We need an abrasive waterjet cutting table for job shops that cut plate and sheet in everything from aluminium to stone. They keep asking for one that takes a full 10 x 5 ft sheet (3050 x 1525 mm) with room to spare, so the cutting area is 3660 x 1830 mm with 200 mm of height travel. Sheets arrive by forklift from the front or either end, and those three sides have to stay open. The rim shouldn't be higher than 900 mm. The bed must take 1500 kg per square metre anywhere in the cutting area. Rapids are 17.5 m/min across the table and 5 m/min up and down, and cut parts should be good to 0.1 mm per metre.

The customer's pump delivers 4137 bar and up to 3.5 L/min through 1/4 inch tube. Garnet comes from a floor pot, and the head needs up to 350 g/min. There's shop air at 6 bar, and our usual control cabinet gives 230 V for the servo drives and 24 V for the rest. Everything gets wet and gritty, and operators will run the head into tipped-up parts. I want an emergency stop at the loading side and another at the back. It has to fit a bay of 5.5 x 3.5 m with 5 m under the roof, and weigh less than 4 tonnes dry.

We'd build about 40 a year. It's a mid-priced machine: cost matters, but not at the price of constant service calls. We have an ordinary machine-building shop with welding, sheet metal, machining, grinding and painting, and outside suppliers for castings, forgings, plating, plastics, rubber, electronics and motion parts.

**Design reasoning**

**What loads the machine**

The cutting area is 6.7 m2, so a full bed carries 10 t, or 99 kN. Half a metre of water adds nearly 5 t. The head carries almost nothing: 3 L/min leaving at about 910 m/s pushes back with 0.05 kg/s x 910 = 46 N, plus the pull of hoses. The bed must therefore be strong, while the motion system must be stiff, sealed and quick to stop.

**Three open sides**

A bridge running on the front and rear walls is the stiffest layout, but its front rail stands where the forklift comes in, and it needs a 3.7 m drive at each end. I choose a fixed beam behind the tank with one arm reaching forward over it. The arm's lowest parts pass more than 400 mm above the slats. The price is twist in the beam.

I estimate 220 kg of arm about 1.45 m out from the beam's axis, and 46 kg of head and hoses at 2.3 m: about 4.2 kN m. At mid travel, a 300 x 200 x 8 tube (torsion constant 104 million mm4) turns by 4.2 kN m x 4256/4 / GJ = 0.54 mrad, which lowers the nozzle by about 1.3 mm. A 200 x 200 x 8 tube would give 2.3 mm. Eleven plug-welded ribs keep the section square, and the bed's jack studs are set to follow the remaining dip.

The beam stands on two 120 x 400 posts. Its M20 studs are 275 mm apart, so the arm's moment puts about 15 kN on each when the carriage is at that end. Two more studs, at 1100 mm either side of the middle, let the beam be levelled from a tube ledge.

**Rails on a welded beam**

Four size 30 blocks run on rails 220 mm apart. The moment loads each with about 9 kN. Welding leaves neither tube nor bars flat enough for rails, so the bars carry 0.5 mm of stock and both seats are ground in one holding. The arm is a 300 x 100 x 8 tube made the same way, with its root plate ground square to its rails.

**Driving 3.7 m without whirl**

An open rack is cheap, but garnet gets into the mesh and backlash eats the 0.1 mm. I use a 40 x 40 ball screw with a preloaded nut. At 17.5 m/min it turns at 438 rpm; a 20 mm lead would need 875. A plain 40 mm bar, 4288 mm long and held rigidly at both ends, whirls near 600 rpm, and the thread's root lowers that somewhat. With one end merely supported, the limit drops to about 414 rpm, below running speed. So paired angular contact bearings clamp both ends. The Y screw is 2436 mm long and can float at its root.

X and Y each have a 750 W servo and a 24 to 60 tooth belt stage: 2.39 N m x 2.5 x 2 pi x 0.9 / 0.04 m = 840 N rated, about 2.5 kN peak. On X, the carriage, screw and rotor together act like 570 kg. The end switch leaves 11 mm before the buffer, so a stop from full speed needs 3.9 m/s2, or 2.2 kN. Peak thrust stops it in about 9.6 mm, which leaves the controller some 5 ms to react, so this is to be tested.

Z has a 16 x 5 screw and a 400 W servo: 1430 N against some 140 N of ram and hoses. Its brake holds the ram when power goes.

**Keeping grit out**

Bellows wrap beam and arm. Those on X close to 164 mm each, which sets the beam's length: 3684 of stroke + 268 of carriage + 2 x 164 = 4280 mm. Stainless rods carry the folds. A keel under the beam fills the slot through which the bellows pass the supports, leaving 1.5 mm a side.

**A head that may be hit**

The head hangs on a disc that a spring presses onto three balls with about 1000 N. The nearest tipping line is 10 mm from the axis, so the mount holds 10 N m. The tip is 192 mm lower, so roughly 50 to 100 N across it, by direction, makes the head give way, and a plunger switch stops the machine.

A 0.33 mm jewel passes about 3 L/min. Garnet comes through a small hopper on the head carriage, where a flat slide touches only a rubber lip, so no grain can wedge it.

**Bringing 4137 bar to a moving nozzle**

Quarter-inch tube can't go through the cable chains: at a 125 mm radius its skin strains by 6.35/250 = 2.5%, about ten times its elastic limit. It goes overhead instead. Two legs of 3/8 inch tube, five times as stiff as 1/4 inch, turn on upright swivels and hold up a level loop of 1/4 inch tube that opens and closes with the travel.

**Tank and bed**

The tank is 5 mm plate on 80 mm square tube. A 10 mm tank and a mineral-filled beam would be stiffer, but together they add about 1250 kg and pass 4 t.

Slats stand on carriers, the carriers on jack studs, and these on six bearers of 80 x 80 x 5 tube. A full bed puts 5.3 kN on each inner stud and, on average, 3.5 kN on each outer one: 3.83 kN m at the drilled section, or 136 MPa.

The cutting area ends 2010 mm to the right of the tank's middle, so 33 slats to either side would leave its last 60 mm bare. A 67th slat stands on that edge. Its carriers end 5 mm short of the end armour and carry load 360 mm past the last bearer, where 33 slats would need 330. That bearer holds 690 mm of bed instead of 660, which makes 142 MPa. On each inner carrier, 8.1 kN/m x 0.36 x 0.36 / 2 = 0.52 kN m gives 97 MPa. The carriers come in two hands, and at the left their outermost slots stay empty.

Loose 3 mm wear-steel liners and 5 mm caps take what is left of the jet. The overflow holds the water 10 mm under the slats' tops.

**How it is made**

At 40 a year nothing earns a casting pattern or a moulding tool. The frame is sawn tube and laser-cut plate, welded. Saddles, end plates and ram are milled 6061. Covers are bent sheet, and the two domed hoods are vacuum-formed ABS. Rails, screws, servos, bearings, bellows, chains, swivels, valve, jewel and carbide tube are bought.

**Cables, assembly and service**

The leads to the axes start at one junction box on the ledge, leave through its floor and lie in an open tray below. Those of the X motor and its end switches rise through the keel, the front stop's lead runs under the tank, and the rear stop's passes behind the ledge to the left post. The rest go through the X chain, and those for the head through the Y chain as well. Air and garnet hoses share the chains.

The tank is welded, painted and levelled first. Then the bed goes in, followed by the complete beam, the arm, the bellows, the Z unit and head, and last the cables and whip. Slats lift out from above; the liners follow, tilted past the caps, once the carriers are out, and the caps once their screws and studs are out too. Grease nipples are reached by unscrewing a bellows flange or the column cover.

**Check against the brief**

- Travel: met across the table, 3684 x 1854 mm between stops for 3660 x 1830. Missed in height: the stops stand just 200 mm apart and the top switch trips 2 mm early, so ram, rails, stops and bellows need overtravel.
- Open sides and rim: met, rim at 800 mm; the four lifting eyes on the end rims reach 872 mm.
- 1500 kg/m2: met for strength. Bearers 136 to 142 MPa of 235, carriers about 97 MPa, the middle feet about 31 kN of 40. The bearers sag about 5 mm under a full load, so the nozzle height must be set on the loaded plate.
- Rapids: to be tested. The motors need only about 1100 of their 3000 rpm, but X runs at roughly three quarters of a plain bar's whirling speed, and the thread's root takes some of that margin. The usual limit of 80% takes a 37 mm root. The maker must state it; a thinner one calls for a thicker screw or a driven nut.
- 0.1 mm per metre: missed as drawn. The beam's twist also swings the nozzle, 505 mm below its axis, back by 0.54 mrad x 505 mm = 0.27 mm at mid travel, 0.16 mm of it in the first metre. The controller must correct Y along X; the rest is to be tested.
- Water: about 3 of the pump's 3.5 L/min, met. Garnet: 390 g/min expected, to be tested.
- Emergency stops: met, at the front wall and at the back. The rear button sits 820 mm up on the rear face of the left post, clear of the X chain. On the junction box's door the X chain would cover it whenever the arm is at the far right. The customer's pump must still be wired to the safety relay that both buttons trip, and vent its line when it stops, or the whip stays under pressure.
- Bay: met up to 3 m height, at about 4.75 x 3.08 m with the whip's mast leg turned outward. Missed overhead: with the head at the rear, the whip reaches about 2 m behind the ledge, and that space must stay free. Its top is at about 4.35 m, under the 5 m roof. The whip must be laid out anew to fold inside the bay; more swivels may do it, at the cost of seals to service.
- Mass: 3 to 3.4 t dry by estimate, to be weighed.
- Wet and grit: not shown. The keel's slot stays open 1.5 mm a side, so the bellows must be tested in spray and garnet, and the service life of rails and screws worked out.
- Head hitting a part: missed with the head high, otherwise to be tested. At full speed, switching and stopping take about 12 mm at the tip, plus the controller's delay, of the 17 mm it can give. With the tip more than 127 mm above the slats and the arm running left, it gives only about 10 mm before the water valve's air cylinder meets the column cover, so the head must stand further out.
- Cost: not costed; quotes and shop hours must be added up.

The whip is the main risk. I estimate an equivalent stress of about 200 MPa against a fatigue limit of 215, to be tested; hard stops from full speed or a stiff swivel can exceed that. A burst at 4137 bar can maim, so the new layout must keep even these cases under the limit, in sleeves that stop a leaking jet. The short tube loop at the head is a wear part if the full Z stroke is used often. It must become a longer, sleeved coil, sized to outlast the machine at full stroke, and light enough not to tip the head off its balls. Spent garnet is still dug out by hand.

Neither the new whip nor the coil is in the model below yet. Both must be worked out, and tested for fatigue and their sleeves against a leak at full pressure: this holds up release.

design.py (build123d, millimetres) builds the pieces and their assembly, and ends with product, the parts list, where each made piece names the folder of its shop programs. Its other words: bodies: what moves as one, the first standing still; joins: how the copies of a body hold; joints: a tree, each at 0 in the pose drawn; holds_by: the pair that keeps a setting, or hand, or load; stops: copies that meet at the end of a range; couples: gears, screws, belts and cables; cables: drawn only; order: each copy with the way it comes from, and how far; show: about six seconds of the product at work; slings: cloth or cord fast to two bodies; carries: the load of its use; yearly: how many are made in a year; spec: the ratings, loads, sizes and flows of such a product; drives: what moves each axis; tools: tool points with their payload; unit: two parts of one bought reducer or screw. Part 1 of 5:

FILE: design.py
"""Cantilever abrasive waterjet table, 3660 x 1830 x 200 mm."""

import math
from contextlib import contextmanager
from types import SimpleNamespace

from build123d import *


# ---------------------------------------------------------------- tank and bed
TANK_L, TANK_D, RIM_Z = 4400, 2250, 800
WALL_T, PANEL_T = 5, 2
WALL_X = TANK_L / 2 - PANEL_T
INNER_X, INNER_Y = WALL_X - WALL_T, TANK_D / 2 - WALL_T
MID_Y = TANK_D / 2
SKIRT_Z, GAP_Z, WALL_TOP = 5, 145, 792
CORNER_FOOT_X, MID_FOOT = 1990, (545, 820)
LEG_T, LEG_D, LEG_Z = 8, 190, 60
FOOT_BLOCK_T = 50
BOX, BOX_WALL = 80, 5  # square tube of rims, ribs and bed frames
END_RIM_W, END_RIM_WALL = 150, 8
END_RIM_X = INNER_X - END_RIM_W
EYE_Y, EYE_M = 985, 20
EYE_BLOCK, EYE_BLOCK_END = (150, 50, 25), 23
PANEL_SCREWS = [(s * 1020, 28) for s in (-1, 1)]
FLOOR_Z = GAP_Z + BOX
STATIONS = [s * x for x in (330, 990, 1650) for s in (-1, 1)]  # floor ribs and bed frames
BED_POST, BED_POST_H, BED_POST_Y, BEARER_L = (60, 25), 180, 925, 1950
BEARER_TOP = FLOOR_Z + WALL_T + BED_POST_H + BOX
WEAR_CAP_W, WEAR_CAP_T = 100, 5
LINER_L, LINER_T, LINER_W, END_LINER_W, LINER_Y, LINER_EYE = 1930, 3, 570, 330, 1060, 20
CARRIER_L, CARRIER_H, CARRIER_T, CARRIER_NOTCH = 1976, 135, 4, (36, 5)
CARRIER_MORE = 47  # added at the outer end, for the slat on the cutting area's right edge
CARRIER_Y, JACK_PITCH, STAGGER = (275, 825), 660, 10  # inner and outer carriers stand this far to either side, for the slats' bow
SHOE, SHOE_H, SHOE_SLOT, SHOE_THREAD, SHOE_SCREW_Z = 30, 50, (5, 20), 18, 40
SLAT_TOP, SLAT_L, SLAT_H, SLAT_T, SLAT_PITCH, SLATS = 735, 2060, 100, 3, 60, 66
SLAT_SUNK, SLAT_NOTCH, SLOT_PLAY = 50, 10, 0.8  # the play includes 0.28 for the zinc
SLAT_R = (CARRIER_Y[1] ** 2 - CARRIER_Y[0] ** 2) / (4 * STAGGER)
SLAT_CROWN = STAGGER + CARRIER_Y[0] ** 2 / (2 * SLAT_R)
CARRIER_Z = SLAT_TOP - SLAT_H + SLAT_SUNK - CARRIER_H
ARMOUR_L, ARMOUR_H, ARMOUR_T, ARMOUR_Z, ARMOUR_X = 2000, 355, 3, 765, 1005
ARMOUR_HOLES = (-900, 0, 900)
PIPE_D, PIPE_WALL, PIPE_Z, PIPE_AT = 48.3, 3.2, (160, 717), (-1992, 1700)  # overflow, 1 1/2 inch pipe; its lower end takes a hose
STRAINER_D, STRAINER_H, STRAINER_SEAT, STRAINER_HOLES = 60, 50, 15, (10, 28)  # holes: diameter, height
DRAIN_AT, DRAIN_Z, DRAIN_R, DRAIN_OUT = (-1900, 2120), 105, 100, 190
DRAIN_VALVE = SimpleNamespace(thread=47.803, pitch=2.309, deep=19, bore=40, long=97, flats=55, ball=56, stem=12, neck=50, high=76, reach=150)  # G 1 1/2
FRONT_STOP_AT, STOP_PAD = (-2140, 690), (80, 80, 10)  # at the loading side, outside the arm's sweep
REAR_STOP_Z = 820  # on the left post's rear face, clear of the X chain
STOP_BOX = SimpleNamespace(side=68, base=27, high=53, wall=2.5, screws=((-20, -27), (20, 27)), entry=13.5)
WASH_AT, WASH_D, WASH_FORK, WASH_WAY = (2180, 2230, 850), 16, (40, 36, 5), (42, 485, 11)  # its hose's way through the post: off centre, height, diameter
WORK = (3050, 1525, 8)  # a 10 x 5 ft sheet
WORK_AT = (315, 962)

# ---------------------------------------------------------------- rear frame
POST_W, POST_D, POST_WALL, POST_X, SOLE_T = 120, 400, 6, 2165, 8
LEDGE_D, LEDGE_H, LEDGE_WALL, LEDGE_TOP = POST_D, 150, 6, 925
LEDGE_Y, LEDGE_Z = TANK_D + LEDGE_D / 2, LEDGE_TOP - LEDGE_H / 2
PAD_T, BASE_W, FOOT_T = 25, 200, 20
BASE_X = POST_X + POST_W / 2 - BASE_W / 2
FOOT_W, FOOT_X, FOOT_Z = 120, 2145, 980
STUD_X, STUD_Y, FOOT_SCREWS = 2112, 137.5, (-150, 0, 150)
PROP_X, PROP_Y, PROP_PAD = 1100, 2450, (180, 80)
MAST, MAST_Y, MAST_Z = 40, 2320, (1474, 1735)
MAST_SCREWS, MAST_INLET = (1485, 1507), 1570

# ---------------------------------------------------------------- X and Y axes
# Both have one layout. u runs from the drive-end plate along the travel, v is up, w stands off the tube's rail face.
TUBE_H, TUBE_WALL = 300, 8
RIB_T, RIB_PLAY, RIB_EYE, PLUG_D, PLUG_W = 8, 1.5, 50, 12, 35
RIB_X = [k * PROP_X / 3 for k in range(-5, 6)]  # one stands over each prop
KEEL_W, KEEL_H, KEEL_WALL, KEEL_GAP = 40, 60, 3, 1.5
CAP_T, CAP_OVER, PLATE_T = 12, 3, 35
SEAT_STOCK = 0.5  # on the rail bars and the root plate, ground off after welding
BAR_W, BAR_T, RAIL_V, RAIL_START = 40, 20 - SEAT_STOCK, 110, 30
RAIL30 = SimpleNamespace(w=28, h=26, waist=20.5, pitch=80, hole=9, head=14, sink=12, top=45, gap=6, wide=60, long=97.4, steel=70, grid=40, m=8, deep=10,
                         port=(6, (48.7, 0, 35.5), (1, 0, 0)))  # grease port: thread, place, way
RAIL15 = SimpleNamespace(w=15, h=15, waist=11, pitch=60, hole=4.5, head=7.5, sink=5.3, top=28, gap=4.3, wide=34, long=61.4, steel=39.4, grid=26, m=4, deep=5,
                         port=(4, (25, -16, 21), (0, -1, 0)))
BLOCK_TOP = BAR_T + RAIL30.top
SADDLE_T, SADDLE_SINK = 40, 24
SADDLE_W = BLOCK_TOP + SADDLE_T
SCREW_W = 45
NUT40 = SimpleNamespace(d=40, lead=40, body=73, long=88, flange=114, flange_t=17, flats=84, pcd=93, hole=11, angles=(30, 150, 210, 330), port=(6, (-46.5, 0, -17), (0, 0, -1)))
NUT16 = SimpleNamespace(d=16, lead=5, body=28, long=50, flange=48, flange_t=10, flats=40, pcd=38, hole=5.5, angles=(45, 135, 225, 315), port=(6, (24, 0, -5), (1, 0, 0)))
BRACKET_T, BRACKET_V, BRACKET_BOSS, EAR_V = 30, 78, 50, 68
NUT_POCKET = (62, 58, 24)  # open toward the drive end: to u, half height, depth
SCREW_RELIEF = (16, 3)  # on from the pocket to the saddle's other edge: half height, depth
JOURNAL, BEARING_D, BEARING_W, DRIVE_END = 25, 52, 30, 20  # a pair of 7205
CAP_D, CAP_PCD, BEARING_CAP_T, CAP_BORE = 78, 65, 6, 45
BEARING_COVER_T, BEARING_COVER_ROOM, BEARING_FLOAT = 16, 13, 1
PROUD = 0.3  # outer rings stand out of their seats, so that the caps clamp them
SHIM_T, SHIM_D = 3, 33
DRAW_GAP = 3  # the bellows rods are this much short and are drawn taut, which takes up the welded length
FLOAT_T, FLOAT_V, FLOAT_BEARING = 16, 38, (17, 35, 10)  # 6003
STOP_T, STOP_H, STOP_BUFFER, BUFFER_H = 16, 55, 42, 15
OVERTRAVEL = 12  # from the end of the cutting area to the buffer: the way to stop from full speed
SENSOR_L, SENSOR_GAP, SENSOR_THREAD = 50, 1, 12
TOOTH_PITCH = 5  # HTD 5M
BIG_TEETH, SMALL_TEETH, BELT_TEETH, BELT_W, PULLEY_Z = 60, 24, 90, 15, 9
HUBS = (50, 32, 26)  # of the screw, motor and Z pulleys
MOTOR_W, MOTOR_PLATE_T = -50, 6
MOTOR_WINDOW = (88, -5, 112)  # width, from v, to v
MOTOR_PLATE_SCREWS = [(MOTOR_W, 126), (MOTOR_W - 35, -18), (MOTOR_W + 35, -18)]
SERVO80 = SimpleNamespace(size=80, long=135, flange_t=10, spigot=70, pcd=90, hole=6.6, shaft=19, out=40, key=6, drum=50)
SERVO60 = SimpleNamespace(size=60, long=150, flange_t=7, spigot=50, pcd=70, hole=5.5, shaft=14, out=30, key=5, drum=30)
SOCKET_OUT, SOCKET_APART, SOCKET_END = 12, 13, 100
KEY_L = 20
# a bellows closes to 2.5 mm a fold, and opens to 85% of its fabric's length
X_BELLOWS = SimpleNamespace(w=(-242, 103), v=(-192, 210), fold=36, folds=63, rod=167)
Y_BELLOWS = SimpleNamespace(w=(-130, 95), v=(-185, 205), fold=24.5, folds=51, rod=174)
FABRIC, FLANGE_T, TAB, SLOT_W = 0.5, 3, 14, KEEL_W + 2 * KEEL_GAP
ROD_D, BUSH_D, BUSH_BORE, BUSH_SLIT, BUSH_FLANGE, BUSH_BARB = 12, 18, 12.7, 10, (22, 4), (0.35, 2.5)
FRAME_T, FRAME_OPENING, FRAME_SCREWS_V = 5, (-160, 155, 70), (-165, -70, 70, 195)
TIE, TIE_IN, COVER_T, COVER_FLOOR_SCREW = 20, 14, 2, 80
HOOD_WALL, HOOD_DRAFT = 2, 3

X = SimpleNamespace(name="X", base="frame", body="arm", frame=Plane((-2140, 2380, 1250), x_dir=(1, 0, 0), z_dir=(0, -1, 0)), length=4280, width=200,
                    at=2885, travel=(-2575 - OVERTRAVEL, 1085 + OVERTRAVEL), collar=268, back=44, block_u=80, low=-210, high=236, rail=4220, bellows=X_BELLOWS, slot=-70, stop=105)
Y = SimpleNamespace(name="Y", base="arm", body="carriage", frame=Plane((680, -190, 1350), x_dir=(0, 1, 0), z_dir=(1, 0, 0)), length=2446, width=100,
                    at=435, travel=(-100 - OVERTRAVEL, 1730 + OVERTRAVEL), collar=198, back=40, block_u=50, low=-200, high=219, rail=2380, bellows=Y_BELLOWS, slot=None, stop=70)
END_PLATE_W, END_PLATE_LOW, LEFT_PLATE_TOP, RIGHT_PLATE_TOP = (-245, 125), -250, 270, 225
NOSE_PLATE_W = (-130, 108)
NOSE_HOOD = SimpleNamespace(w=(-115, 102), v=(-180, 180), deep=105, crown=150, corner=42, chin=100, rim=(6, 18), screws=(-45, 30))
BELT_HOOD = SimpleNamespace(w=(-215, 105), v=(-225, 245), deep=70, crown=1500, corner=22, chin=25, rim=(10, 20), screws=(-170, 60))
TOP_Z = 1578  # tops of both saddles, the root plate and the nose plate
ROOT_T, ROOT_U = 20 - SEAT_STOCK, (-202.5, 77.5)  # from the X saddle's middle, which stands to the right of the arm so that both bellows have room to close
ROOT_BAND_V = 250  # above this the saddle reaches over the bellows, as far as the root plate
ROOT_BOLTS, ROOT_LOW_BOLTS = [(u, 290) for u in (-165, -100, -30, 40)], [(u, -185) for u in (-105, -40, 50)]  # from behind, from the front
ROOT_DOWELS, ROOT_WAY = [(-65, 290), (5, -185)], (-92, 190)
WAY_D = 25  # cable holes
BEAM_WAY_X = 2060  # one at each end
TRAY_W, TRAY_H, TRAY_WALL, TRAY_X, TRAY_Y = 130, 40, 5, 627, (-220, 2400)
ISLAND, ISLAND_AT = (60, 240, 112), (598, 2100)

# ---------------------------------------------------------------- cable chains
X_CHAIN = SimpleNamespace(wide=76, high=35, radius=125, link=50, y=2698, low=725, fixed=-60, loop=1310, moving=670)
Y_CHAIN = SimpleNamespace(wide=64, high=30, radius=100, link=35, x=600, low=TOP_Z + TRAY_WALL + 15, fixed=1050, loop=70, moving=215)
CHAIN_END, CHAIN_PLATE, CHAIN_SCREW = 50, 3, 18
TROUGH_L, TROUGH_W, TROUGH_T, TROUGH_SCREWS = 1210, 96, 2, (80, 605, 1130)
TROUGH_X, TROUGH_FLOOR = [-370 + k * TROUGH_L for k in (0, 1)], X_CHAIN.low - X_CHAIN.high / 2
TROUGH_HIGH, TROUGH_SCREW_Z, UNION_SCREW_X = (105, 55), 800, 35
LEAD_Z, TROUGH_WAYS_X = 745, (-150, -190)  # the leads' height under the ledge, and where they enter the trough
LEAD_TRAY_L, LEAD_TRAY_T, LEAD_TRAY_Y, LEAD_TRAY_Z, LEAD_TRAY_SCREWS = 2000, 1.5, (2290, 2320, 2460), 732, (100, 700, 1300, 1900)
HANGER_T, HANGER_SCREWS_X = 3, (650, 790)
UNIONS = [(X_CHAIN.y + lane, X_CHAIN.low + 6) for lane in (-7, 25)]  # air and garnet come in here
UNION_SIZES = [(8, 16, 19), (10, 20, 24)]  # hose, thread, across flats

# ---------------------------------------------------------------- Z axis and head
FACE_X, HEAD_Y = Y.frame.origin.X + SADDLE_W, Y.frame.origin.Y + Y.at
Z_TRAVEL = (-60, 140)  # on its lower stop the tip is level with the slats
Z_RAIL, Z_RAIL_U, Z_RAIL_FIRST, Z_BLOCKS = (1252, 1576), 35, 1280, (1343, 1405)
RAM_T, RAM_Z, RAM_W, RAM_WIDE_Z, RAM_SINK = 16, (1060, 1438), (90, 112), (1313, 1428), 8.5
RAM_DEEP, RAM_STEP_Z, RAM_GAP = 28, 1344, 3  # its thickness below the nut, the step to the nut's seat, and the gap round it in floor and bellows
Z_STOP, Z_STOP_SCREW, Z_STOP_Z = (30, 30, 18), 7.5, 1410  # one on the ram at this height, one on the saddle
RAM_X = FACE_X + RAIL15.top
Z_SCREW_X, Z_THREAD, Z_BEARING = 851, (1282, 1582), (12, 28, 16)  # a pair of 7001
Z_BRACKET_Z, Z_BRACKET_T, Z_EAR_U, Z_EAR_T = 1362, 25, 35, 16
COLUMN_X, COLUMN_W, COLUMN_T, COLUMN_FLANGE = 875, 130, 2.5, 92
COLUMN_SCREWS = [(s * 81, z) for s in (-1, 1) for z in (1290, 1520)]
Z_FLOOR_Z, Z_FLOOR_T, Z_FLOOR_SCREWS = 1250, 3, [(s * 11, 1270) for s in (-1, 1)]
Z_BELLOWS_X, Z_BELLOWS_W, Z_FOLD, Z_FOLDS, Z_FLANGE_T = (793, 855), 124, 10, 15, 5
Z_BELLOWS_SCREWS, Z_TAB_SCREWS = ([(x, s * 42) for s in (-1, 1)] for x in (849, 862))
Z_SENSOR_Z = RAM_WIDE_Z[1] + Z_TRAVEL[1] - 2
DECK_X, DECK_TOP, DECK_POCKET = 700, 1634, (712, 871, 66, Z_THREAD[1] + Z_BEARING[2] - PROUD)  # pocket: from x, to x, width, floor
DECK_SCREWS = [(760, s * 50) for s in (-1, 1)]
Z_CAP, Z_CAP_SCREW = (38, 60, 6), 24
Z_TEETH, Z_BELT_TEETH, Z_BELT_W, Z_PULLEY_Z = 20, 62, 9, 1610
Z_MOTOR_X = Z_SCREW_X - (Z_BELT_TEETH - Z_TEETH) * TOOTH_PITCH / 2
MOTOR_FLOOR_T, FLOOR_SCREWS = 5, [(x, s * 50) for x in (715, 840) for s in (-1, 1)]
BELT_SLACK, BELT_TAKE_UP = 7, 2.5  # the motor slides toward the screw, and away from it
BELT_WINDOW, BELT_LID, BELT_LID_SCREWS = (803, 865, 56), (798, 872, 84, 4), [(835, s * 35) for s in (-1, 1)]  # from x, to x, width, thickness
HOUSE, HOUSE_WALL, HOUSE_AT, HOUSE_Z, LID_T = 160, 5, (715, 230), (DECK_TOP + MOTOR_FLOOR_T, 1812), 3
HOUSE_RODS, HOUSE_WAY = [(-60, 60), (60, -60)], (262, 1766)
SHELF_T, SHELF_SCREWS = 3, [(176, 1757), (204, 1757)]
TUBE_POST, TUBE_POST_T = ((160, 300), (1680, 1870)), 8
POST_SCREWS, POST_TUBES, POST_ELBOW_Z, POST_CLAMP_Z = [(230, 1695), (230, 1790)], (185, 275), 1735, 1850
ELBOW_HOLES, CLAMP_HOLES, TUBE_OFF, GLAND_END = [(-12, 9), (9, -12)], [(-10, 0), (10, 0)], 9.5, 32
RAM_FOOT_T, RAM_FOOT_X, RAM_FOOT_SCREW = 12, (790, 898), 22
CUP_X, CUP_D, CUP_Z, CUP_BORE, CUP_FLOOR, CUP_PCD, CUP_HOLE = 865, 70, 980, 54, 8, 62, 28
CUP_H = RAM_Z[0] - RAM_FOOT_T - CUP_Z
BALL_D, BALL_PCD, BALL_SUNK, BALL_SEAT, BALL_HOLE = 8, 40, 5, 6, 7.97
BALL_Z = CUP_Z + CUP_FLOOR - BALL_SUNK + BALL_D / 2
HOLDER_T, HOLDER_W, HOLDER_NOSE, HOLDER_SLIT, PINCH_X = 16, 38, 26, 3, 17.5
LIFT = 5  # the head can rise this far off its balls
HOLDER_TOP = CUP_Z - LIFT
# 1000 N on the three balls hold 10 N m, over twice what weight, acceleration and the pressure tube put on the head; 50 N across the tip or 140 N along it tilt the head
STEM_D, STEM_PLAY, STEM_SUNK, STEM_SCREW = 22, 0.05, 2, 5.5
DISC_D, DISC_T, DISC_PILOT, DISC_POST = 50, 8, (23, 4), (12, 1020)  # pilot: diameter, height; post: diameter, top
DISC_Z = BALL_Z + math.sqrt(BALL_D**2 - BALL_SEAT**2) / 2
SPRING, SPRING_SEAT = (6, 36, 4, 9.5), (37, 2)  # spring: wire, outside, active coils, preload travel
SPRING_L = CUP_Z + CUP_H + SPRING_SEAT[1] - DISC_Z - DISC_T
CRASH_GAP = 0.1  # any tilt lifts the disc's middle: 2 mm at the tip close this gap
HEAD_X, TIP_Z = 925, 795
FOCUS_D, FOCUS_L, FOCUS_BORE = 7.62, 76.2, 1.02  # standard carbide focusing tube
MIXER_D, MIXER_Z, MIXER_INLET_Z, MIXER_FLATS = 25, (846, 916), 881, (22, 14)
MIXER_THREAD, MIXER_BORE, MIXER_NOSE, MIXER_RELIEF, WEEP_D, WEEP_Z = 18, 7.63, 13, (13.6, 3), 1.6, 896.5
COLLET, COLLET_NUT, CHAMBER_D, INLET_NOSE = (12, 9.2, 8), (22, 9), 3.5, (4.8, 9.5)  # collet: large end, small end, length
# 8 kN (26 N m) on the nozzle tube's land seal 4137 bar, and put 160 MPa on the ledge under the jewel's mount
JEWEL, JEWEL_Z, JEWEL_SEAT, NOZZLE_LAND, NOZZLE_FLATS = (11, 5, 0.33), 890, 11.02, (3, 4.6), (17, 925, 940)
NOZZLE_D, VALVE_Z, INLET_Z, ACTUATOR_D, ACTUATOR_Z, NEEDLE_LIFT = 19, 1005, 1030, 80, (1110, 1180), 1.5
HOPPER_AT, METER, METER_X, METER_Z = (755, HEAD_Y + COLUMN_W / 2 + 30), 60, -45, 1600
GATE_Z, GATE_ROOM, GATE_STROKE, DROP_D, OUTLET_Z, METER_SCREW = 1636, (14.5, 19), 10, 8, 1610, (22, 1622)  # room: diameter, to x
GATE, GATE_TAIL, GATE_HOLE, GATE_PIN, CYLINDER_NOSE = (34, 12, 2), -27, 6, 4, 12
LIP, LIP_HOLE, LIP_PRESS = (10, 5, 13), 9.8, 0.2  # its bore passes 390 g a minute with the gate wide open
GLASS_D, GLASS_WALL, GLASS_H, GLASS_SEAT, HOPPER_LID, HOPPER_ROD, VENT_X = 50, 3, 95, 6, (58, 24), 23.5, 16
SEAL_T, SEAL_FITTED, DIP_L, DIP_THREAD = 2, 1.7, 45, 9
HOPPER_LID_Z = METER_Z + METER - 2 * (GLASS_SEAT - SEAL_FITTED) + GLASS_H

# ---------------------------------------------------------------- pressure whip
THIN, THICK = SimpleNamespace(d=6.35, flats=16), SimpleNamespace(d=9.52, flats=21)  # 1/4 and 3/8 inch tube of cold-drawn 316, and their 9/16-18 and 3/4-16 glands
GLAND_L, GLAND_SUNK, PORT_D = 14, 5, 2.4
# lengths run along the swivel's axis from its inlet
SWIVEL = SimpleNamespace(block=(-20, 45), deep=34, barrel_d=32, barrel=114, stem_d=17, stem=50, play=0.05, flats=27, head=115, top=155, holes=[(x, y) for x in (-12, 36) for y in (-12, 12)])
SWIVEL_PILOT = SimpleNamespace(at=12, d=10, high=3, play=0.3)
SWIVEL_TURNS = {"mast swivel": (-30, 50), "post swivel": (-70, 40)}  # as far as the whip turns them over the whole travel
COUPLING_L, COUPLING_FLATS, COUPLING_SEAT = 44, 25, 4  # seat: from its middle to each tube's end
# The whip as it hangs, by place and heading; each leg ends in the middle of its coupling.
WHIP_LEGS = {
    "mast swivel": [((-2140, 2250, 1880), (-0.3, -0.5, 0.8)), ((-2240, 2020, 2500), (0, -0.1, 1)), ((-2110, 2110, 3180), (0.35, 0.35, 0.85)), ((-1560, 2790, 3820), (0.55, 0.7, 0.4))],
    "post swivel": [((850, 390, 3010), (0.1, 0.25, 1)), ((1160, 1020, 3880), (0.4, 0.75, 0.5))],
}
WHIP_LOOP = [("mast swivel", (-570, 3420, 4180), (1, 0.15, 0.15)), ("post swivel", (1230, 2370, 4310), (0.4, -0.9, -0.1))]

# ---------------------------------------------------------------- junction box
JBOX, JBOX_T, JBOX_AT, JBOX_PLATE_T = (300, 160, 100), 3, (1855, 2410), 4
JBOX_Z, JBOX_WAYS = LEDGE_TOP + JBOX[2] / 2, [(-55, y) for y in (20, -20, -60)] + [(-20, -40)]  # for the leads to the Y axis, the Z axis, the X axis and the rear stop
LEADS, APART = ((7, 6, 4, 4), (5, 8, 6, 7), (5,)), [Vector(*v) * 4.2 for v in ((1, 1, 1), (1, -1, -1), (-1, 1, -1), (-1, -1, 1))]  # four leads stay side by side round any corner
DOOR_L, DOOR_LUG, DOOR_GAP, GASKET_T, GASKET_W = 306, (16, 16, 20), 3.5, 5, 14  # the lugs stop the door when its foam is squeezed by 30%
DOOR_SCREW_X, DOOR_Y = JBOX[0] / 2 - JBOX_T - DOOR_LUG[0] / 2, JBOX_AT[1] + JBOX[1] / 2 + DOOR_GAP
SOCKET_Y, SOCKET_Z = {"Z": -60, "Y": -24, "X": 12, "control": 48}, 20  # motors and earth above, signals below
BOARD, BOARD_T, BOARD_X, BOARD_HOLES, STANDOFF_H = (130, 90), 1.6, 30, (60, 40), 10
BOARD_TERMINALS = {"supply": (-56, 22), "control": (-56, -10), "front stop": (-36, -37), "rear stop": (-14, -37), "island": (0, 37), "Y switches": (20, -37), "X switches": (56, 0)}

PITCH = {2: 0.4, 3: 0.5, 4: 0.7, 5: 0.8, 6: 1, 8: 1.25, 10: 1.5, 12: 1.75, 16: 2, 20: 2.5}
CLEAR = {3: 3.4, 4: 4.5, 5: 5.5, 6: 6.6, 8: 9, 12: 13.5, 16: 18, 20: 22}
SINK = {4: 8, 6: 11, 8: 15, 12: 20}
DOWEL, DOWEL_PRESS = 10, 9.98  # each pair of holes is reamed together, once the pieces are aligned and screwed tight

UP, DOWN, RIGHT, LEFT, BACK, FRONT = (Vector(v) for v in ((0, 0, 1), (0, 0, -1), (1, 0, 0), (-1, 0, 0), (0, 1, 0), (0, -1, 0)))
LOW, HIGH = (Align.CENTER, Align.CENTER, Align.MIN), (Align.CENTER, Align.CENTER, Align.MAX)
BOTH = (-1, 1)


# ================================================================ features
def at(point, normal=UP, x_dir=None):
    return Location(Plane(point, x_dir=x_dir, z_dir=normal))


def on(z, points):
    return [(x, y, z) for x, y in points]


def grid(x, y):
    return [(a * x, b * y) for a in BOTH for b in BOTH]


def ring(pcd, angles, centre=(0, 0)):
    return [(centre[0] + pcd / 2 * math.cos(math.radians(a)), centre[1] + pcd / 2 * math.sin(math.radians(a))) for a in angles]


def drill(points, normal, d, depth):
    with Locations(*[at(p, normal) for p in points]):
        Cylinder(d / 2, depth, align=HIGH, mode=Mode.SUBTRACT)


def tap(points, normal, m, depth, pitch=None):
    """A blind thread, with its core hole three pitches deeper."""
    pitch = pitch or PITCH[m]
    drill(points, normal, m, depth)
    drill(points, normal, round(m - pitch, 1), depth + 3 * pitch)


def sink(points, normal, m, depth, through):
    drill(points, normal, CLEAR[m], through)
    drill(points, normal, SINK[m], depth)


def seat(point, normal, d, depth, lead_in=0.5):
    """A bore with a chamfer at its mouth."""
    drill([point], normal, d, depth)
    with Locations(at(point, normal)):
        Cone(d / 2, d / 2 + lead_in, lead_in, align=HIGH, mode=Mode.SUBTRACT)


def span(x0, x1, y0, y1, r=0, mode=Mode.ADD):
    with Locations(((x0 + x1) / 2, (y0 + y1) / 2)):
        if r:
            RectangleRounded(abs(x1 - x0), abs(y1 - y0), r, mode=mode)
        else:
            Rectangle(abs(x1 - x0), abs(y1 - y0), mode=mode)


def hollow(w, h, wall):
    RectangleRounded(w, h, 2 * wall)
    RectangleRounded(w - 2 * wall, h - 2 * wall, wall, mode=Mode.SUBTRACT)


def folded(corners, t, r):
    """The section of a bent sheet whose middle runs through the corners, which are square; r is the inside radius."""
    points = [Vector(*p) for p in corners]
    ways = [(b - a).normalized() for a, b in zip(points, points[1:])]
    left = [Vector(-w.Y, w.X) for w in ways]
    shifts = [left[0], *(a + b for a, b in zip(left, left[1:])), left[-1]]
    sides = {s: [p + n * (s * t / 2) for p, n in zip(points, shifts)] for s in BOTH}
    face = Face(Wire.make_polygon(sides[-1] + sides[1][::-1]))
    for k in range(1, len(points) - 1):
        turn = ways[k - 1].cross(ways[k]).Z
        for s in BOTH:
            face = face.fillet_2d(r if s * turn > 0 else r + t, [face.vertices().sort_by_distance(sides[s][k])[0]])
    return face


def turned(profile):
    """Revolves (radius, z) points about z."""
    with BuildSketch(Plane.XZ) as section:
        Polygon(*profile, align=None)
    revolve(section.sketch, axis=Axis.Z)


def hexagon(flats, z0, z1, plane=Plane.XY, mode=Mode.ADD):
    with BuildSketch(plane.offset(z0)) as section:
        RegularPolygon(flats / 2, 6, major_radius=False)
    extrude(section.sketch, amount=z1 - z0, mode=mode)


def keyway(d, w, z):
    """For a parallel key on the +x side of a shaft, centred at z."""
    with BuildSketch(Plane.YZ.offset(d / 2 - 0.6 * w)) as slot:
        with Locations((0, z)):
            SlotOverall(KEY_L, w, rotation=90)
    extrude(slot.sketch, amount=w, mode=Mode.SUBTRACT)


def pitch_radius(teeth):
    return teeth * TOOTH_PITCH / (2 * math.pi)


def belt_centres(n1, n2, teeth):
    r1, r2, c = pitch_radius(n1), pitch_radius(n2), teeth * TOOTH_PITCH / 4
    for _ in range(20):
        a = math.asin((r1 - r2) / c)
        c = (teeth * TOOTH_PITCH - r1 * (math.pi + 2 * a) - r2 * (math.pi - 2 * a)) / (2 * math.cos(a))
    return c


MOTOR_V = round(math.sqrt(belt_centres(BIG_TEETH, SMALL_TEETH, BELT_TEETH) ** 2 - (SCREW_W - MOTOR_W) ** 2), 2)


# ---------------------------------------------------------------- hole patterns of an axis, as (w, v) across it or (u, v) along it
def rail_holes(a):
    count = int((a.rail - 20) // RAIL30.pitch) + 1
    return [(k - (count - 1) / 2) * RAIL30.pitch for k in range(count)]


def block_places(a):
    return grid(a.block_u, RAIL_V)


def saddle_screws(a):
    return [(u + du, v + dv) for u, v in block_places(a) for du, dv in grid(RAIL30.grid / 2, RAIL30.grid / 2)]


def cap_screws(a):
    return [(w, s * 128) for w in ((-24, -a.width / 2, 24 - a.width) if a is X else (-24, 24 - a.width)) for s in BOTH]


def cap_dowels(a):
    return [(-24, -85), (24 - a.width, -50)]


def rod_places(a):
    return [(w, a.bellows.rod) for w in (40, 25 - a.width)]


def tab_screws(a):
    return [(w, v) for w in (60, 10 - a.width) for v in (a.bellows.v[0] - TAB / 2, a.bellows.v[1] + TAB / 2)]


def frame_screws():
    return [(SADDLE_W - SADDLE_T / 2, v) for v in FRAME_SCREWS_V]


def tie_places(a):
    return [(TIE / 2 - a.back - a.width, v) for v in (a.low + TIE_IN, a.high - TIE_IN)]


def tie_screws(a):
    return [x - X.frame.origin.X - X.at for x in HANGER_SCREWS_X] if a is X else [-50, 50]


def hood_screws(h):
    return [(w, v) for w in h.screws for v in (h.v[0] - h.rim[1] / 2 - 1, h.v[1] + h.rim[1] / 2 + 1)]


def stop_faces(a):
    """Where each stop block's inner face stands, and which way the carriage lies from it."""
    return [(a.at + end - way * (BRACKET_T / 2 + BUFFER_H), way) for end, way in zip(a.travel, (1, -1))]


def sensor_ways(a):
    """The saddle's edge comes over an end switch 1 mm past the cutting area."""
    return [a.at + end - way * (a.collar / 2 - FRAME_T - OVERTRAVEL + 1) for end, way in zip(a.travel, (1, -1))]


def tube_length(a):
    return a.length - CAP_T * (2 if a is X else 1)


def trough_screws():
    return [x0 + x for x0 in TROUGH_X for x in TROUGH_SCREWS]


def lead_tray_screws():
    return [(x0 + x, sum(LEAD_TRAY_Y[:2]) / 2) for x0 in (-LEAD_TRAY_L, 0) for x in LEAD_TRAY_SCREWS]


def on_tube(x):
    """From the beam's first end to a place along the machine."""
    return x - X.frame.origin.X - CAP_T


def z_rail_holes():
    return [z for z in range(Z_RAIL_FIRST, Z_RAIL[1] - 10, RAIL15.pitch)]


def z_stops():
    return Z_STOP_Z, Z_STOP_Z + Z_TRAVEL[0] - Z_STOP[1]


def ram_screws():
    return [(s * Z_RAIL_U + du, z + dz) for s in BOTH for z in Z_BLOCKS for du, dz in grid(RAIL15.grid / 2, RAIL15.grid / 2)]


BEARING_CAP_SCREWS = ring(CAP_PCD, (45, 135, 225, 315))
BEARER_HOLES = [s * y for y in (*CARRIER_Y, BED_POST_Y) for s in BOTH]
STEM_SCREWS = [(s * STEM_SCREW, 0) for s in BOTH]
CUP_SCREWS, BALLS = ring(CUP_PCD, (60, 180, 300)), ring(BALL_PCD, (0, 120, 240))
LEG_X = (sum(MID_FOOT) / 2, (CORNER_FOOT_X + INNER_X) / 2)
CARRIAGE_X, BEAM_Z = X.frame.origin.X + X.at, X.frame.origin.Z
END_PLATE_MID = sum(END_PLATE_W) / 2
FOOT_Y = X.frame.origin.Y - END_PLATE_MID
COLLAR_BACK = X.frame.origin.Y + X.width + X.back + COVER_T
HANGER_Z = BEAM_Z + X.low + TIE_IN
LEDGE_BOTTOM = LEDGE_TOP - LEDGE_H
TRAY_SCREWS_Y = (Y.frame.origin.Y - PLATE_T / 2, X.frame.origin.Y - SADDLE_W + SADDLE_T / 2)
TRAY_SCREWS_X = (TRAY_X - 45, TRAY_X + 45)
ISLAND_SCREWS = [(0, s * (ISLAND[1] / 2 + 9)) for s in BOTH]


# ================================================================ tank and bed
def make_long_wall():
    # half of the front or rear wall, butt-welded at the middle and ground flush: the laser's table is 2500 long
    with BuildPart() as wall:
        with BuildSketch():
            span(0, WALL_X, GAP_Z, WALL_TOP)
            span(*MID_FOOT, SKIRT_Z, GAP_Z)
            span(CORNER_FOOT_X, WALL_X, SKIRT_Z, GAP_Z)
        extrude(amount=WALL_T / 2, both=True)
    return wall.part


def make_end_wall():
    with BuildPart() as wall:
        with BuildSketch():
            span(-INNER_Y, INNER_Y, GAP_Z, WALL_TOP)
            for s in BOTH:
                span(s * INNER_Y, s * (INNER_Y - LEG_D), SKIRT_Z, GAP_Z)
        extrude(amount=WALL_T / 2, both=True)
        drill(on(WALL_T / 2, PANEL_SCREWS), UP, 5, WALL_T)
    return wall.part


def make_floor_plate():
    with BuildPart() as plate:
        Box(INNER_X / 2, 2 * INNER_Y, WALL_T, align=LOW)
    return plate.part


def make_drain_plate():
    with BuildPart() as plate:
        add(make_floor_plate())
        drill([(x + 0.75 * INNER_X, y - MID_Y, WALL_T) for x, y in (PIPE_AT, DRAIN_AT)], UP, PIPE_D + 0.3, WALL_T)
    return plate.part


def square_tube(length):
    with BuildSketch(Plane.YZ) as section:
        hollow(BOX, BOX, BOX_WALL)
    extrude(section.sketch, amount=length / 2, both=True)


def make_floor_rib():
    with BuildPart() as rib:
        square_tube(2 * INNER_Y)
    return rib.part


def make_long_rim():
    with BuildPart() as rim:
        square_tube(2 * END_RIM_X)
        drill([(s * ARMOUR_X + x, BOX / 2, ARMOUR_Z - RIM_Z + BOX / 2) for s in BOTH for x in ARMOUR_HOLES], BACK, 5, BOX_WALL)
    return rim.part


def make_end_rim():
    with BuildPart() as rim:
        with BuildSketch(Plane.YZ):
            hollow(END_RIM_W, BOX, END_RIM_WALL)
        extrude(amount=INNER_Y, both=True)
        drill([(x, END_RIM_W / 2, ARMOUR_Z - RIM_Z + PANEL_T + BOX / 2) for x in ARMOUR_HOLES], BACK, 5, END_RIM_WALL)
        drill([(s * EYE_Y, 0, BOX / 2) for s in BOTH], UP, CLEAR[EYE_M], END_RIM_WALL)
    return rim.part


def make_eye_block():
    # under the end rim's top wall; origin on its top, at the thread
    with BuildPart() as block:
        with Locations((EYE_BLOCK[0] / 2 - EYE_BLOCK_END, 0)):
            Box(*EYE_BLOCK, align=HIGH)
        drill([(0, 0, 0)], UP, EYE_M, EYE_BLOCK[2])
    return block.part


def make_foot_block():
    # takes a levelling foot's load straight into a floor rib
    with BuildPart() as block:
        Box(BOX, FOOT_BLOCK_T, GAP_Z - LEG_Z - LEG_T, align=LOW)
        tap([(0, 0, 0)], DOWN, 20, 50)
    return block.part


def leg(width):
    with BuildPart() as part:
        half, top = (width - LEG_T) / 2, FLOOR_Z - LEG_Z
        with BuildSketch(Plane.XZ):
            add(folded([(-half, top), (-half, LEG_T / 2), (half, LEG_T / 2), (half, top)], LEG_T, 10))
        extrude(amount=LEG_D / 2, both=True)
        drill([(0, 0, 0)], DOWN, CLEAR[20], LEG_T)
    return part.part


def make_middle_leg():
    return leg(MID_FOOT[1] - MID_FOOT[0])


def make_corner_leg():
    return leg(INNER_X - CORNER_FOOT_X)


def make_bed_post():
    # solid, and welded all round, so that no water stands on bare steel
    with BuildPart() as post:
        Box(*BED_POST, BED_POST_H, align=LOW)
        tap([(0, 0, BED_POST_H)], UP, 12, 28)
    return post.part


def make_bed_bearer():
    # galvanised inside and out, and bolted on
    with BuildPart() as bearer:
        square_tube(BEARER_L)
        drill([(x, 0, BOX / 2) for x in BEARER_HOLES], UP, CLEAR[12], BOX)
    return bearer.part


def make_wear_cap():
    # takes the jet in place of the bearer under it, and is changed when it is grooved
    with BuildPart() as cap:
        with BuildSketch():
            RectangleRounded(BEARER_L, WEAR_CAP_W, 10)
        extrude(amount=WEAR_CAP_T)
        drill([(x, 0, 0) for x in BEARER_HOLES], DOWN, CLEAR[12], WEAR_CAP_T)
    return cap.part


def liner(wide):
    # lies loose on the floor under the cutting area, and is lifted out between the bearers by its eyes
    with BuildPart() as plate:
        with BuildSketch():
            RectangleRounded(LINER_L, wide, 10)
        extrude(amount=LINER_T)
        drill([(s * (LINER_L / 2 - LINER_EYE), 0, 0) for s in BOTH], DOWN, LINER_EYE, LINER_T)
    return plate.part


def make_floor_liner():
    return liner(LINER_W)


def make_end_liner():
    return liner(END_LINER_W)


def make_slat_carrier(end):
    # in two hands: the end that points outward has one slot more, which stays empty at the tank's left
    with BuildPart() as carrier:
        with BuildSketch():
            span(-end * CARRIER_L / 2, end * (CARRIER_L / 2 + CARRIER_MORE), 0, CARRIER_H)
            with Locations((end * SLAT_PITCH / 2, CARRIER_H)), GridLocations(SLAT_PITCH, 1, SLATS // 2 + 1, 1):
                Rectangle(SLAT_T + SLOT_PLAY, 2 * (SLAT_SUNK - SLAT_NOTCH), mode=Mode.SUBTRACT)
            with Locations((STAGGER, 0)), GridLocations(JACK_PITCH, 1, 3, 1):
                Rectangle(CARRIER_NOTCH[0], 2 * CARRIER_NOTCH[1], mode=Mode.SUBTRACT)
        extrude(amount=CARRIER_T / 2, both=True)
    return carrier.part


def make_carrier_shoe():
    # the head of a jack stud; a set screw clamps the carrier upright against one side of its slot, right over the stud
    with BuildPart() as shoe:
        Box(SHOE, SHOE, SHOE_H, align=LOW)
        with Locations((0, (SHOE_SLOT[0] - CARRIER_T) / 2, SHOE_H)):
            Box(SHOE, *SHOE_SLOT, align=HIGH, mode=Mode.SUBTRACT)
        tap([(0, 0, 0)], DOWN, 12, SHOE_THREAD)
        drill([(0, SHOE / 2, SHOE_SCREW_Z)], BACK, 6, SHOE / 2)
    return shoe.part


def make_slat():
    # rolled to a bow, on which it stands without rocking; z = 0 is halfway between its inner and outer carriers
    half = math.degrees(SLAT_L / 2 / SLAT_R)
    with BuildPart() as slat:
        with BuildSketch(Plane.XZ):
            with BuildLine():
                arcs = [CenterArc((0, SLAT_R - SLAT_CROWN), SLAT_R + s * SLAT_T / 2, -90 - half, 2 * half) for s in BOTH]
                for end in (0, 1):
                    Line(arcs[0] @ end, arcs[1] @ end)
            make_face()
        extrude(amount=-SLAT_H)
        with Locations(*[(s * y, SLAT_NOTCH / 2) for s in BOTH for y in CARRIER_Y]):
            Box(CARRIER_T + 2, SLAT_NOTCH, 4 * STAGGER, mode=Mode.SUBTRACT)
    return slat.part


def make_armour_plate():
    with BuildPart() as plate:
        with BuildSketch():
            span(-ARMOUR_L / 2, ARMOUR_L / 2, 20 - ARMOUR_H, 20, 10)
        extrude(amount=ARMOUR_T)
        drill([(x, 0, 0) for x in ARMOUR_HOLES], DOWN, CLEAR[6], ARMOUR_T)
    return plate.part


def make_end_panel():
    # origin on the floor, under the middle of its outer face
    with BuildPart() as panel:
        with BuildSketch(Plane.XZ):
            add(folded([(-PANEL_T / 2, SKIRT_Z), (-PANEL_T / 2, RIM_Z - PANEL_T / 2), (END_RIM_X - TANK_L / 2, RIM_Z - PANEL_T / 2)], PANEL_T, 2.5))
        extrude(amount=TANK_D / 2, both=True)
        drill([(INNER_X - END_RIM_W / 2 - TANK_L / 2, s * EYE_Y, RIM_Z) for s in BOTH], UP, CLEAR[EYE_M], PANEL_T)
        drill([(0, y, z) for y, z in PANEL_SCREWS], RIGHT, CLEAR[6], PANEL_T)
    return panel.part


def make_overflow_pipe():
    with BuildPart() as pipe:
        Cylinder(PIPE_D / 2, PIPE_Z[1] - PIPE_Z[0], align=LOW)
        Hole(PIPE_D / 2 - PIPE_WALL)
    return pipe.part


def make_strainer():
    # sits loose on the overflow pipe and lifts off for cleaning
    r, socket, bore = STRAINER_D / 2, PIPE_D / 2 + 0.25, PIPE_D / 2 - PIPE_WALL
    with BuildPart() as cap:
        turned([(0, STRAINER_H), (r - 2, STRAINER_H), (r, STRAINER_H - 2), (r, 0), (socket + 1, 0), (socket, 1), (socket, STRAINER_SEAT), (bore, STRAINER_SEAT),
                (bore, STRAINER_H - 5), (0, STRAINER_H - 5)])
        for x, y in ring(2, range(0, 360, 45)):
            drill([(r * x, r * y, STRAINER_HOLES[1])], (x, y, 0), STRAINER_HOLES[0], 12)
    return cap.part


def make_stop_pad():
    # carries a stop button's box, so that no screw goes through the wall
    with BuildPart() as pad:
        Box(*STOP_PAD, align=LOW)
        drill(on(0, STOP_BOX.screws), DOWN, 4, STOP_PAD[2])
    return pad.part


def make_wash_fork():
    # the wash-down nozzle hangs in it by its collar; origin under the nozzle
    (wide, long, t), back = WASH_FORK, TANK_D - WASH_AT[1]
    with BuildPart() as fork:
        with BuildSketch() as outline:
            span(-wide / 2, wide / 2, back - long, back)
            fillet(outline.vertices().group_by(Axis.Y)[0], 8)
            Circle(WASH_D / 2 + 0.5, mode=Mode.SUBTRACT)
            span(-5, 5, back - long, 0, mode=Mode.SUBTRACT)  # passes the hose
        extrude(amount=t)
    return fork.part


# ================================================================ rear frame
def make_post():
    with BuildPart() as post:
        with BuildSketch():
            hollow(POST_W, POST_D, POST_WALL)
        extrude(amount=LEDGE_TOP - SOLE_T)
        drill([(WASH_WAY[0], POST_D / 2, WASH_WAY[1] - SOLE_T)], BACK, WASH_WAY[2], POST_D)  # vent, and way for the wash-down hose
    return post.part


def make_post_sole():
    # shimmed and grouted once the tank stands level
    with BuildPart() as sole:
        with BuildSketch():
            RectangleRounded(POST_W, POST_D, 2 * POST_WALL)
        extrude(amount=SOLE_T)
    return sole.part


def make_ledge():
    jx, jy = JBOX_AT[0], JBOX_AT[1] - LEDGE_Y
    with BuildPart() as ledge:
        with BuildSketch(Plane.YZ):
            hollow(LEDGE_D, LEDGE_H, LEDGE_WALL)
        extrude(amount=POST_X - POST_W / 2, both=True)
        drill([(jx + x, jy + y, LEDGE_H / 2) for x, y in JBOX_WAYS], UP, WAY_D, LEDGE_H)
        drill([(x, LEDGE_D / 2, TROUGH_SCREW_Z - LEDGE_Z) for x in trough_screws()], BACK, 6, LEDGE_WALL)
        drill([(x, y - LEDGE_Y, -LEDGE_H / 2) for x, y in lead_tray_screws()], DOWN, 6, LEDGE_WALL)
    return ledge.part


def make_base_plate():
    with BuildPart() as plate:
        Box(BASE_W, POST_D, PAD_T)
        drill([(STUD_X - BASE_X, FOOT_Y + s * STUD_Y - TANK_D - POST_D / 2, PAD_T / 2) for s in BOTH], UP, 20, PAD_T)
    return plate.part


def make_prop_pad():
    with BuildPart() as pad:
        Box(*PROP_PAD, PAD_T)
        drill([(0, 0, PAD_T / 2)], UP, 20, PAD_T)
    return pad.part


def make_beam_foot():
    with BuildPart() as foot:
        Box(FOOT_W, END_PLATE_W[1] - END_PLATE_W[0], FOOT_T)
        drill([(STUD_X - FOOT_X, s * STUD_Y, FOOT_T / 2) for s in BOTH], UP, CLEAR[20], FOOT_T)
        drill([(X.length / 2 + PLATE_T / 2 - FOOT_X, y, FOOT_T / 2) for y in FOOT_SCREWS], UP, CLEAR[12], FOOT_T)
    return foot.part


def make_mast():
    with BuildPart() as mast:
        Box(MAST, MAST, MAST_Z[1] - MAST_Z[0], align=LOW)
        drill([(MAST / 2, 0, z - MAST_Z[0]) for z in MAST_SCREWS], RIGHT, CLEAR[8], MAST)
        tap([(-y, -MAST / 2, MAST_INLET + x - MAST_Z[0]) for x, y in SWIVEL.holes], FRONT, 5, 13)
        drill([(0, -MAST / 2, MAST_INLET + SWIVEL_PILOT.at - MAST_Z[0])], FRONT, SWIVEL_PILOT.d, SWIVEL_PILOT.high + 2)
    return mast.part

def make_trough():
    # one of two lengths that carry the X chain behind the ledge; origin on its floor's top, at its left end and the ledge's face
    t, lane = TROUGH_T, X_CHAIN.y - TANK_D - LEDGE_D
    with BuildPart() as trough:
        with BuildSketch(Plane.YZ):
            add(folded([(t / 2, TROUGH_HIGH[0]), (t / 2, -t / 2), (TROUGH_W - t / 2, -t / 2), (TROUGH_W - t / 2, TROUGH_HIGH[1])], t, 2))
        extrude(amount=TROUGH_L)
        drill([(x, 0, TROUGH_SCREW_Z - TROUGH_FLOOR) for x in TROUGH_SCREWS], FRONT, CLEAR[6], t)
        drill([(x - TROUGH_X[0], 0, LEAD_Z - TROUGH_FLOOR) for x in TROUGH_WAYS_X], FRONT, WAY_D, t)
        drill([(x, lane + s * CHAIN_SCREW, 0) for x in (UNION_SCREW_X, X_CHAIN.fixed + CHAIN_END / 2 - TROUGH_X[0]) for s in BOTH], UP, CLEAR[5], t)
    return trough.part


def make_lead_tray():
    # one of two lengths under the ledge, open to the rear: the leads are laid in and tied; origin at its left end, under its floor and web
    t, (front, web, back), high = LEAD_TRAY_T, LEAD_TRAY_Y, LEDGE_BOTTOM - LEAD_TRAY_Z
    with BuildPart() as tray:
        with BuildSketch(Plane.YZ):
            add(folded([(front - web, high - t / 2), (0, high - t / 2), (0, t / 2), (back - web, t / 2)], t, 2))
        extrude(amount=LEAD_TRAY_L)
        drill([(x, (front - web) / 2, high) for x in LEAD_TRAY_SCREWS], UP, CLEAR[6], t)
        drill([(x, y, t) for x in LEAD_TRAY_SCREWS for y in (12, back - web - 12)], UP, 8, t)  # for cable ties
    return tray.part


def make_union_bracket():
    # closes the trough's left end; origin under its inner face, on the chain's middle
    t = TROUGH_T
    with BuildPart() as bracket:
        with BuildSketch(Plane.XZ):
            add(folded([(-t / 2, 45), (-t / 2, t / 2), (UNION_SCREW_X + 8, t / 2)], t, 2))
        extrude(amount=TROUGH_W / 2 - 6, both=True)
        drill([(UNION_SCREW_X, s * CHAIN_SCREW, t) for s in BOTH], UP, CLEAR[5], t)
        for (y, z), (_, m, _) in zip(UNIONS, UNION_SIZES):
            drill([(0, y - X_CHAIN.y, z - TROUGH_FLOOR)], RIGHT, m + 0.5, t)
    return bracket.part


# ================================================================ X and Y axes
def axis_tube(a):
    with BuildPart() as tube:
        with BuildSketch(Plane.YZ):
            with Locations((0, -a.width / 2)):
                hollow(TUBE_H, a.width, TUBE_WALL)
        extrude(amount=tube_length(a))
        drill([(u - CAP_T, EAR_V, 0) for u in sensor_ways(a)], UP, 10.5, TUBE_WALL)
        if a is X:
            drill([(on_tube(s * BEAM_WAY_X), -TUBE_H / 2, a.slot) for s in BOTH], FRONT, WAY_D, TUBE_WALL)
            # the ribs are plug-welded through these, which fills them
            drill([(on_tube(x), s * RAIL_V, 0) for x in RIB_X for s in BOTH], UP, PLUG_D, a.width)
            drill([(on_tube(x), TUBE_H / 2, w) for x in RIB_X for w in (-PLUG_W, PLUG_W - a.width)], BACK, PLUG_D, TUBE_H)
    return tube.part


def make_beam():
    return axis_tube(X)


def make_arm():
    return axis_tube(Y)


def make_beam_rib():
    # keeps the beam's section square under the arm's moment; cut to the tube as measured, and pushed in on a rod through its eye
    with BuildPart() as rib:
        with BuildSketch():
            RectangleRounded(X.width - 2 * TUBE_WALL - RIB_PLAY, TUBE_H - 2 * TUBE_WALL - RIB_PLAY, 2 * TUBE_WALL)
            Circle(RIB_EYE / 2, mode=Mode.SUBTRACT)
        extrude(amount=RIB_T / 2, both=True)
    return rib.part


def make_keel():
    # under the beam, from end plate to end plate: it fills the slot by which bellows and carriage pass the props and the leads
    with BuildPart() as keel:
        with BuildSketch(Plane.YZ):
            hollow(KEEL_H, KEEL_W, KEEL_WALL)
        extrude(amount=X.length / 2 - KEEL_GAP, both=True)
        drill([(s * PROP_X, KEEL_H / 2, 0) for s in BOTH], BACK, CLEAR[20], KEEL_H)
        drill([(s * BEAM_WAY_X, KEEL_H / 2, 0) for s in BOTH], BACK, WAY_D, KEEL_H)
    return keel.part


def rail_bar(a):
    # set to a straightedge and stitch-welded, and the weldment straightened to 0.3; the seats of both bars are then ground in one holding, and left bare of paint
    with BuildPart() as bar:
        Box(a.rail, BAR_W, BAR_T, align=LOW)
        drill([(u, 0, BAR_T) for u in rail_holes(a)], UP, RAIL30.m, BAR_T)
    return bar.part


def make_x_rail_bar():
    return rail_bar(X)


def make_y_rail_bar():
    return rail_bar(Y)


def motor_window():
    span(MOTOR_W - MOTOR_WINDOW[0] / 2, MOTOR_W + MOTOR_WINDOW[0] / 2, *MOTOR_WINDOW[1:], 9, Mode.SUBTRACT)


def tube_cap(a):
    with BuildPart() as cap:
        with BuildSketch():
            span(-a.width - CAP_OVER, 2, -TUBE_H / 2 - CAP_OVER, TUBE_H / 2 + CAP_OVER, 16)
            motor_window()
            if a.slot:
                span(a.slot - SLOT_W / 2, a.slot + SLOT_W / 2, -TUBE_H / 2 - CAP_OVER, -TUBE_H / 2, mode=Mode.SUBTRACT)
        extrude(amount=CAP_T)
        drill(on(CAP_T, cap_screws(a)), UP, 12, CAP_T)
        drill(on(CAP_T, cap_dowels(a)), UP, DOWEL_PRESS, CAP_T)
    return cap.part


def make_beam_cap():
    return tube_cap(X)


def make_arm_cap():
    return tube_cap(Y)


def stop_block(a):
    # origin on the tube, under the buffer; the end switch looks up at the saddle, and its lead goes down into the tube
    switch = stop_faces(a)[0][0] - sensor_ways(a)[0]
    with BuildPart() as block:
        with Locations((a.stop / 2, 0)):
            Box(a.stop, STOP_T, STOP_H, align=LOW)
        tap([(0, 0, STOP_BUFFER)], LEFT, 6, 13)
        drill([(switch, 0, 0)], DOWN, CLEAR[8], STOP_H - SENSOR_THREAD)
        drill([(switch, 0, STOP_H)], UP, 8, SENSOR_THREAD)  # M8 x 1
    return block.part


def make_x_stop_block():
    return stop_block(X)


def make_y_stop_block():
    return stop_block(Y)


def end_plate(a, w, low, high, hood=None):
    """z runs toward the drive end: a plate with a hood has its outer face at z = PLATE_T, the other at z = 0."""
    outer, inner, out = (PLATE_T, 0, UP) if hood else (0, PLATE_T, DOWN)
    with BuildSketch() as outline:
        span(*w, low, high, 3)
        if hood:
            motor_window()
    extrude(outline.sketch, amount=PLATE_T)
    drill([(SCREW_W, 0, outer)], out, CAP_BORE, PLATE_T)
    seat((SCREW_W, 0, outer), out, BEARING_D, BEARING_W - PROUD)
    tap([(SCREW_W + x, y, outer) for x, y in BEARING_CAP_SCREWS], out, 6, 16)
    sink(on(outer, cap_screws(a)), out, 12, 13, PLATE_T)
    sink(on(outer, rod_places(a)), out, 6, 7, PLATE_T)
    drill(on(outer, cap_dowels(a)), out, DOWEL_PRESS, PLATE_T)
    tap(on(inner, tab_screws(a)), -out, 5, 9)
    if hood:
        tap(on(outer, MOTOR_PLATE_SCREWS), out, 6, 16)
        tap(on(outer, hood_screws(hood)), out, 5, 10)
    if a is X:
        tap([(END_PLATE_MID + y, low, PLATE_T / 2) for y in FOOT_SCREWS], FRONT, 12, 23)


def make_left_end_plate():
    with BuildPart() as plate:
        end_plate(X, END_PLATE_W, END_PLATE_LOW, LEFT_PLATE_TOP, BELT_HOOD)
        tap([(X.frame.origin.Y - MAST_Y, z - BEAM_Z, 0) for z in MAST_SCREWS], DOWN, 8, 17)
    return plate.part


def make_right_end_plate():
    with BuildPart() as plate:
        end_plate(X, END_PLATE_W, END_PLATE_LOW, RIGHT_PLATE_TOP)
    return plate.part


def make_nose_plate():
    top = TOP_Z - Y.frame.origin.Z
    with BuildPart() as plate:
        end_plate(Y, NOSE_PLATE_W, Y.low, top, NOSE_HOOD)
        tap([(x - Y.frame.origin.X, top, PLATE_T / 2) for x in TRAY_SCREWS_X], BACK, 6, 13)
    return plate.part


def make_bearing_cap():
    with BuildPart() as cap:
        Cylinder(CAP_D / 2, BEARING_CAP_T, align=LOW)
        Hole(CAP_BORE / 2)
        drill(on(0, BEARING_CAP_SCREWS), DOWN, CLEAR[6], BEARING_CAP_T)
    return cap.part


def make_screw_shim():
    # ground on assembly to what the welded length leaves, less 0.1 of stretch; the lock nut clamps the far bearings against it
    with BuildPart() as shim:
        Cylinder(SHIM_D / 2, SHIM_T, align=LOW)
        Hole(JOURNAL / 2 + 0.05)
    return shim.part


def make_bearing_cover():
    # keeps fingers and spray from the X screw's far end; the outer rings can follow into its recess as the screw warms
    r, t, ring_r, recess = CAP_D / 2, BEARING_COVER_T, BEARING_D / 2 + 0.5, PROUD + BEARING_FLOAT
    with BuildPart() as cover:
        turned([(0, t), (r - 1, t), (r, t - 1), (r, 0), (ring_r, 0), (ring_r, recess), (CAP_BORE / 2, recess), (CAP_BORE / 2, BEARING_COVER_ROOM), (0, BEARING_COVER_ROOM)])
        drill(on(0, BEARING_CAP_SCREWS), DOWN, CLEAR[6], t)
    return cover.part


def make_floating_block():
    # the Y screw's root end; the bearing's outer ring is free to slide
    with BuildPart() as block:
        with BuildSketch():
            RectangleRounded(46, 2 * FLOAT_V + 20, 6)
        extrude(amount=FLOAT_T)
        seat((0, 0, FLOAT_T), UP, FLOAT_BEARING[1], FLOAT_T)
        drill([(0, s * FLOAT_V, FLOAT_T) for s in BOTH], UP, CLEAR[8], FLOAT_T)
    return block.part


def make_motor_plate():
    # its slots set the belt's tension
    with BuildPart() as plate:
        with BuildSketch():
            span(-50, 50, -32 - MOTOR_V, 140 - MOTOR_V, 8)
            Circle(SERVO80.spigot / 2 + 0.15, mode=Mode.SUBTRACT)
            with Locations(*[(w - MOTOR_W, v - MOTOR_V) for w, v in MOTOR_PLATE_SCREWS]):
                SlotCenterToCenter(8, CLEAR[6], rotation=90, mode=Mode.SUBTRACT)
        extrude(amount=MOTOR_PLATE_T)
        drill(on(0, ring(SERVO80.pcd, (45, 135, 225, 315))), DOWN, 6, MOTOR_PLATE_T)
    return plate.part


def saddle(a):
    half, top = a.collar / 2 - FRAME_T, TOP_Z - a.frame.origin.Z
    with BuildSketch() as outline:
        span(-half, half, a.low, top)
        if a is X:
            span(ROOT_U[0], 0, ROOT_BAND_V, top)
            fillet(outline.vertices().sort_by_distance((-half, ROOT_BAND_V))[0], 10)
    extrude(outline.sketch, amount=SADDLE_T)
    with BuildSketch() as pocket:
        span(-half - 10, NUT_POCKET[0], -NUT_POCKET[1], NUT_POCKET[1], 9)
    extrude(pocket.sketch, amount=NUT_POCKET[2], mode=Mode.SUBTRACT)
    with Locations((half / 2, 0)):
        Box(half, 2 * SCREW_RELIEF[0], SCREW_RELIEF[1], align=LOW, mode=Mode.SUBTRACT)
    sink(on(SADDLE_T, saddle_screws(a) + [(0, s * EAR_V) for s in BOTH]), UP, 8, SADDLE_SINK, SADDLE_T)
    for s in BOTH:
        tap([(s * half, v, w - BLOCK_TOP) for w, v in frame_screws()], RIGHT * s, 5, 13)


def make_x_saddle():
    with BuildPart() as plate:
        saddle(X)
        drill(on(SADDLE_T, ROOT_BOLTS), UP, CLEAR[12], SADDLE_T)
        tap(on(SADDLE_T, ROOT_LOW_BOLTS), UP, 12, 24)
        drill(on(SADDLE_T, ROOT_DOWELS), UP, DOWEL_PRESS, SADDLE_T)
        tap([(s * COVER_FLOOR_SCREW, X.low, SADDLE_T / 2) for s in BOTH], FRONT, 5, 10)
        drill(on(SADDLE_T, [ROOT_WAY]), UP, WAY_D, SADDLE_T)
        tap([(x - CARRIAGE_X, TOP_Z - BEAM_Z, SADDLE_T / 2) for x in TRAY_SCREWS_X], BACK, 6, 13)
    return plate.part
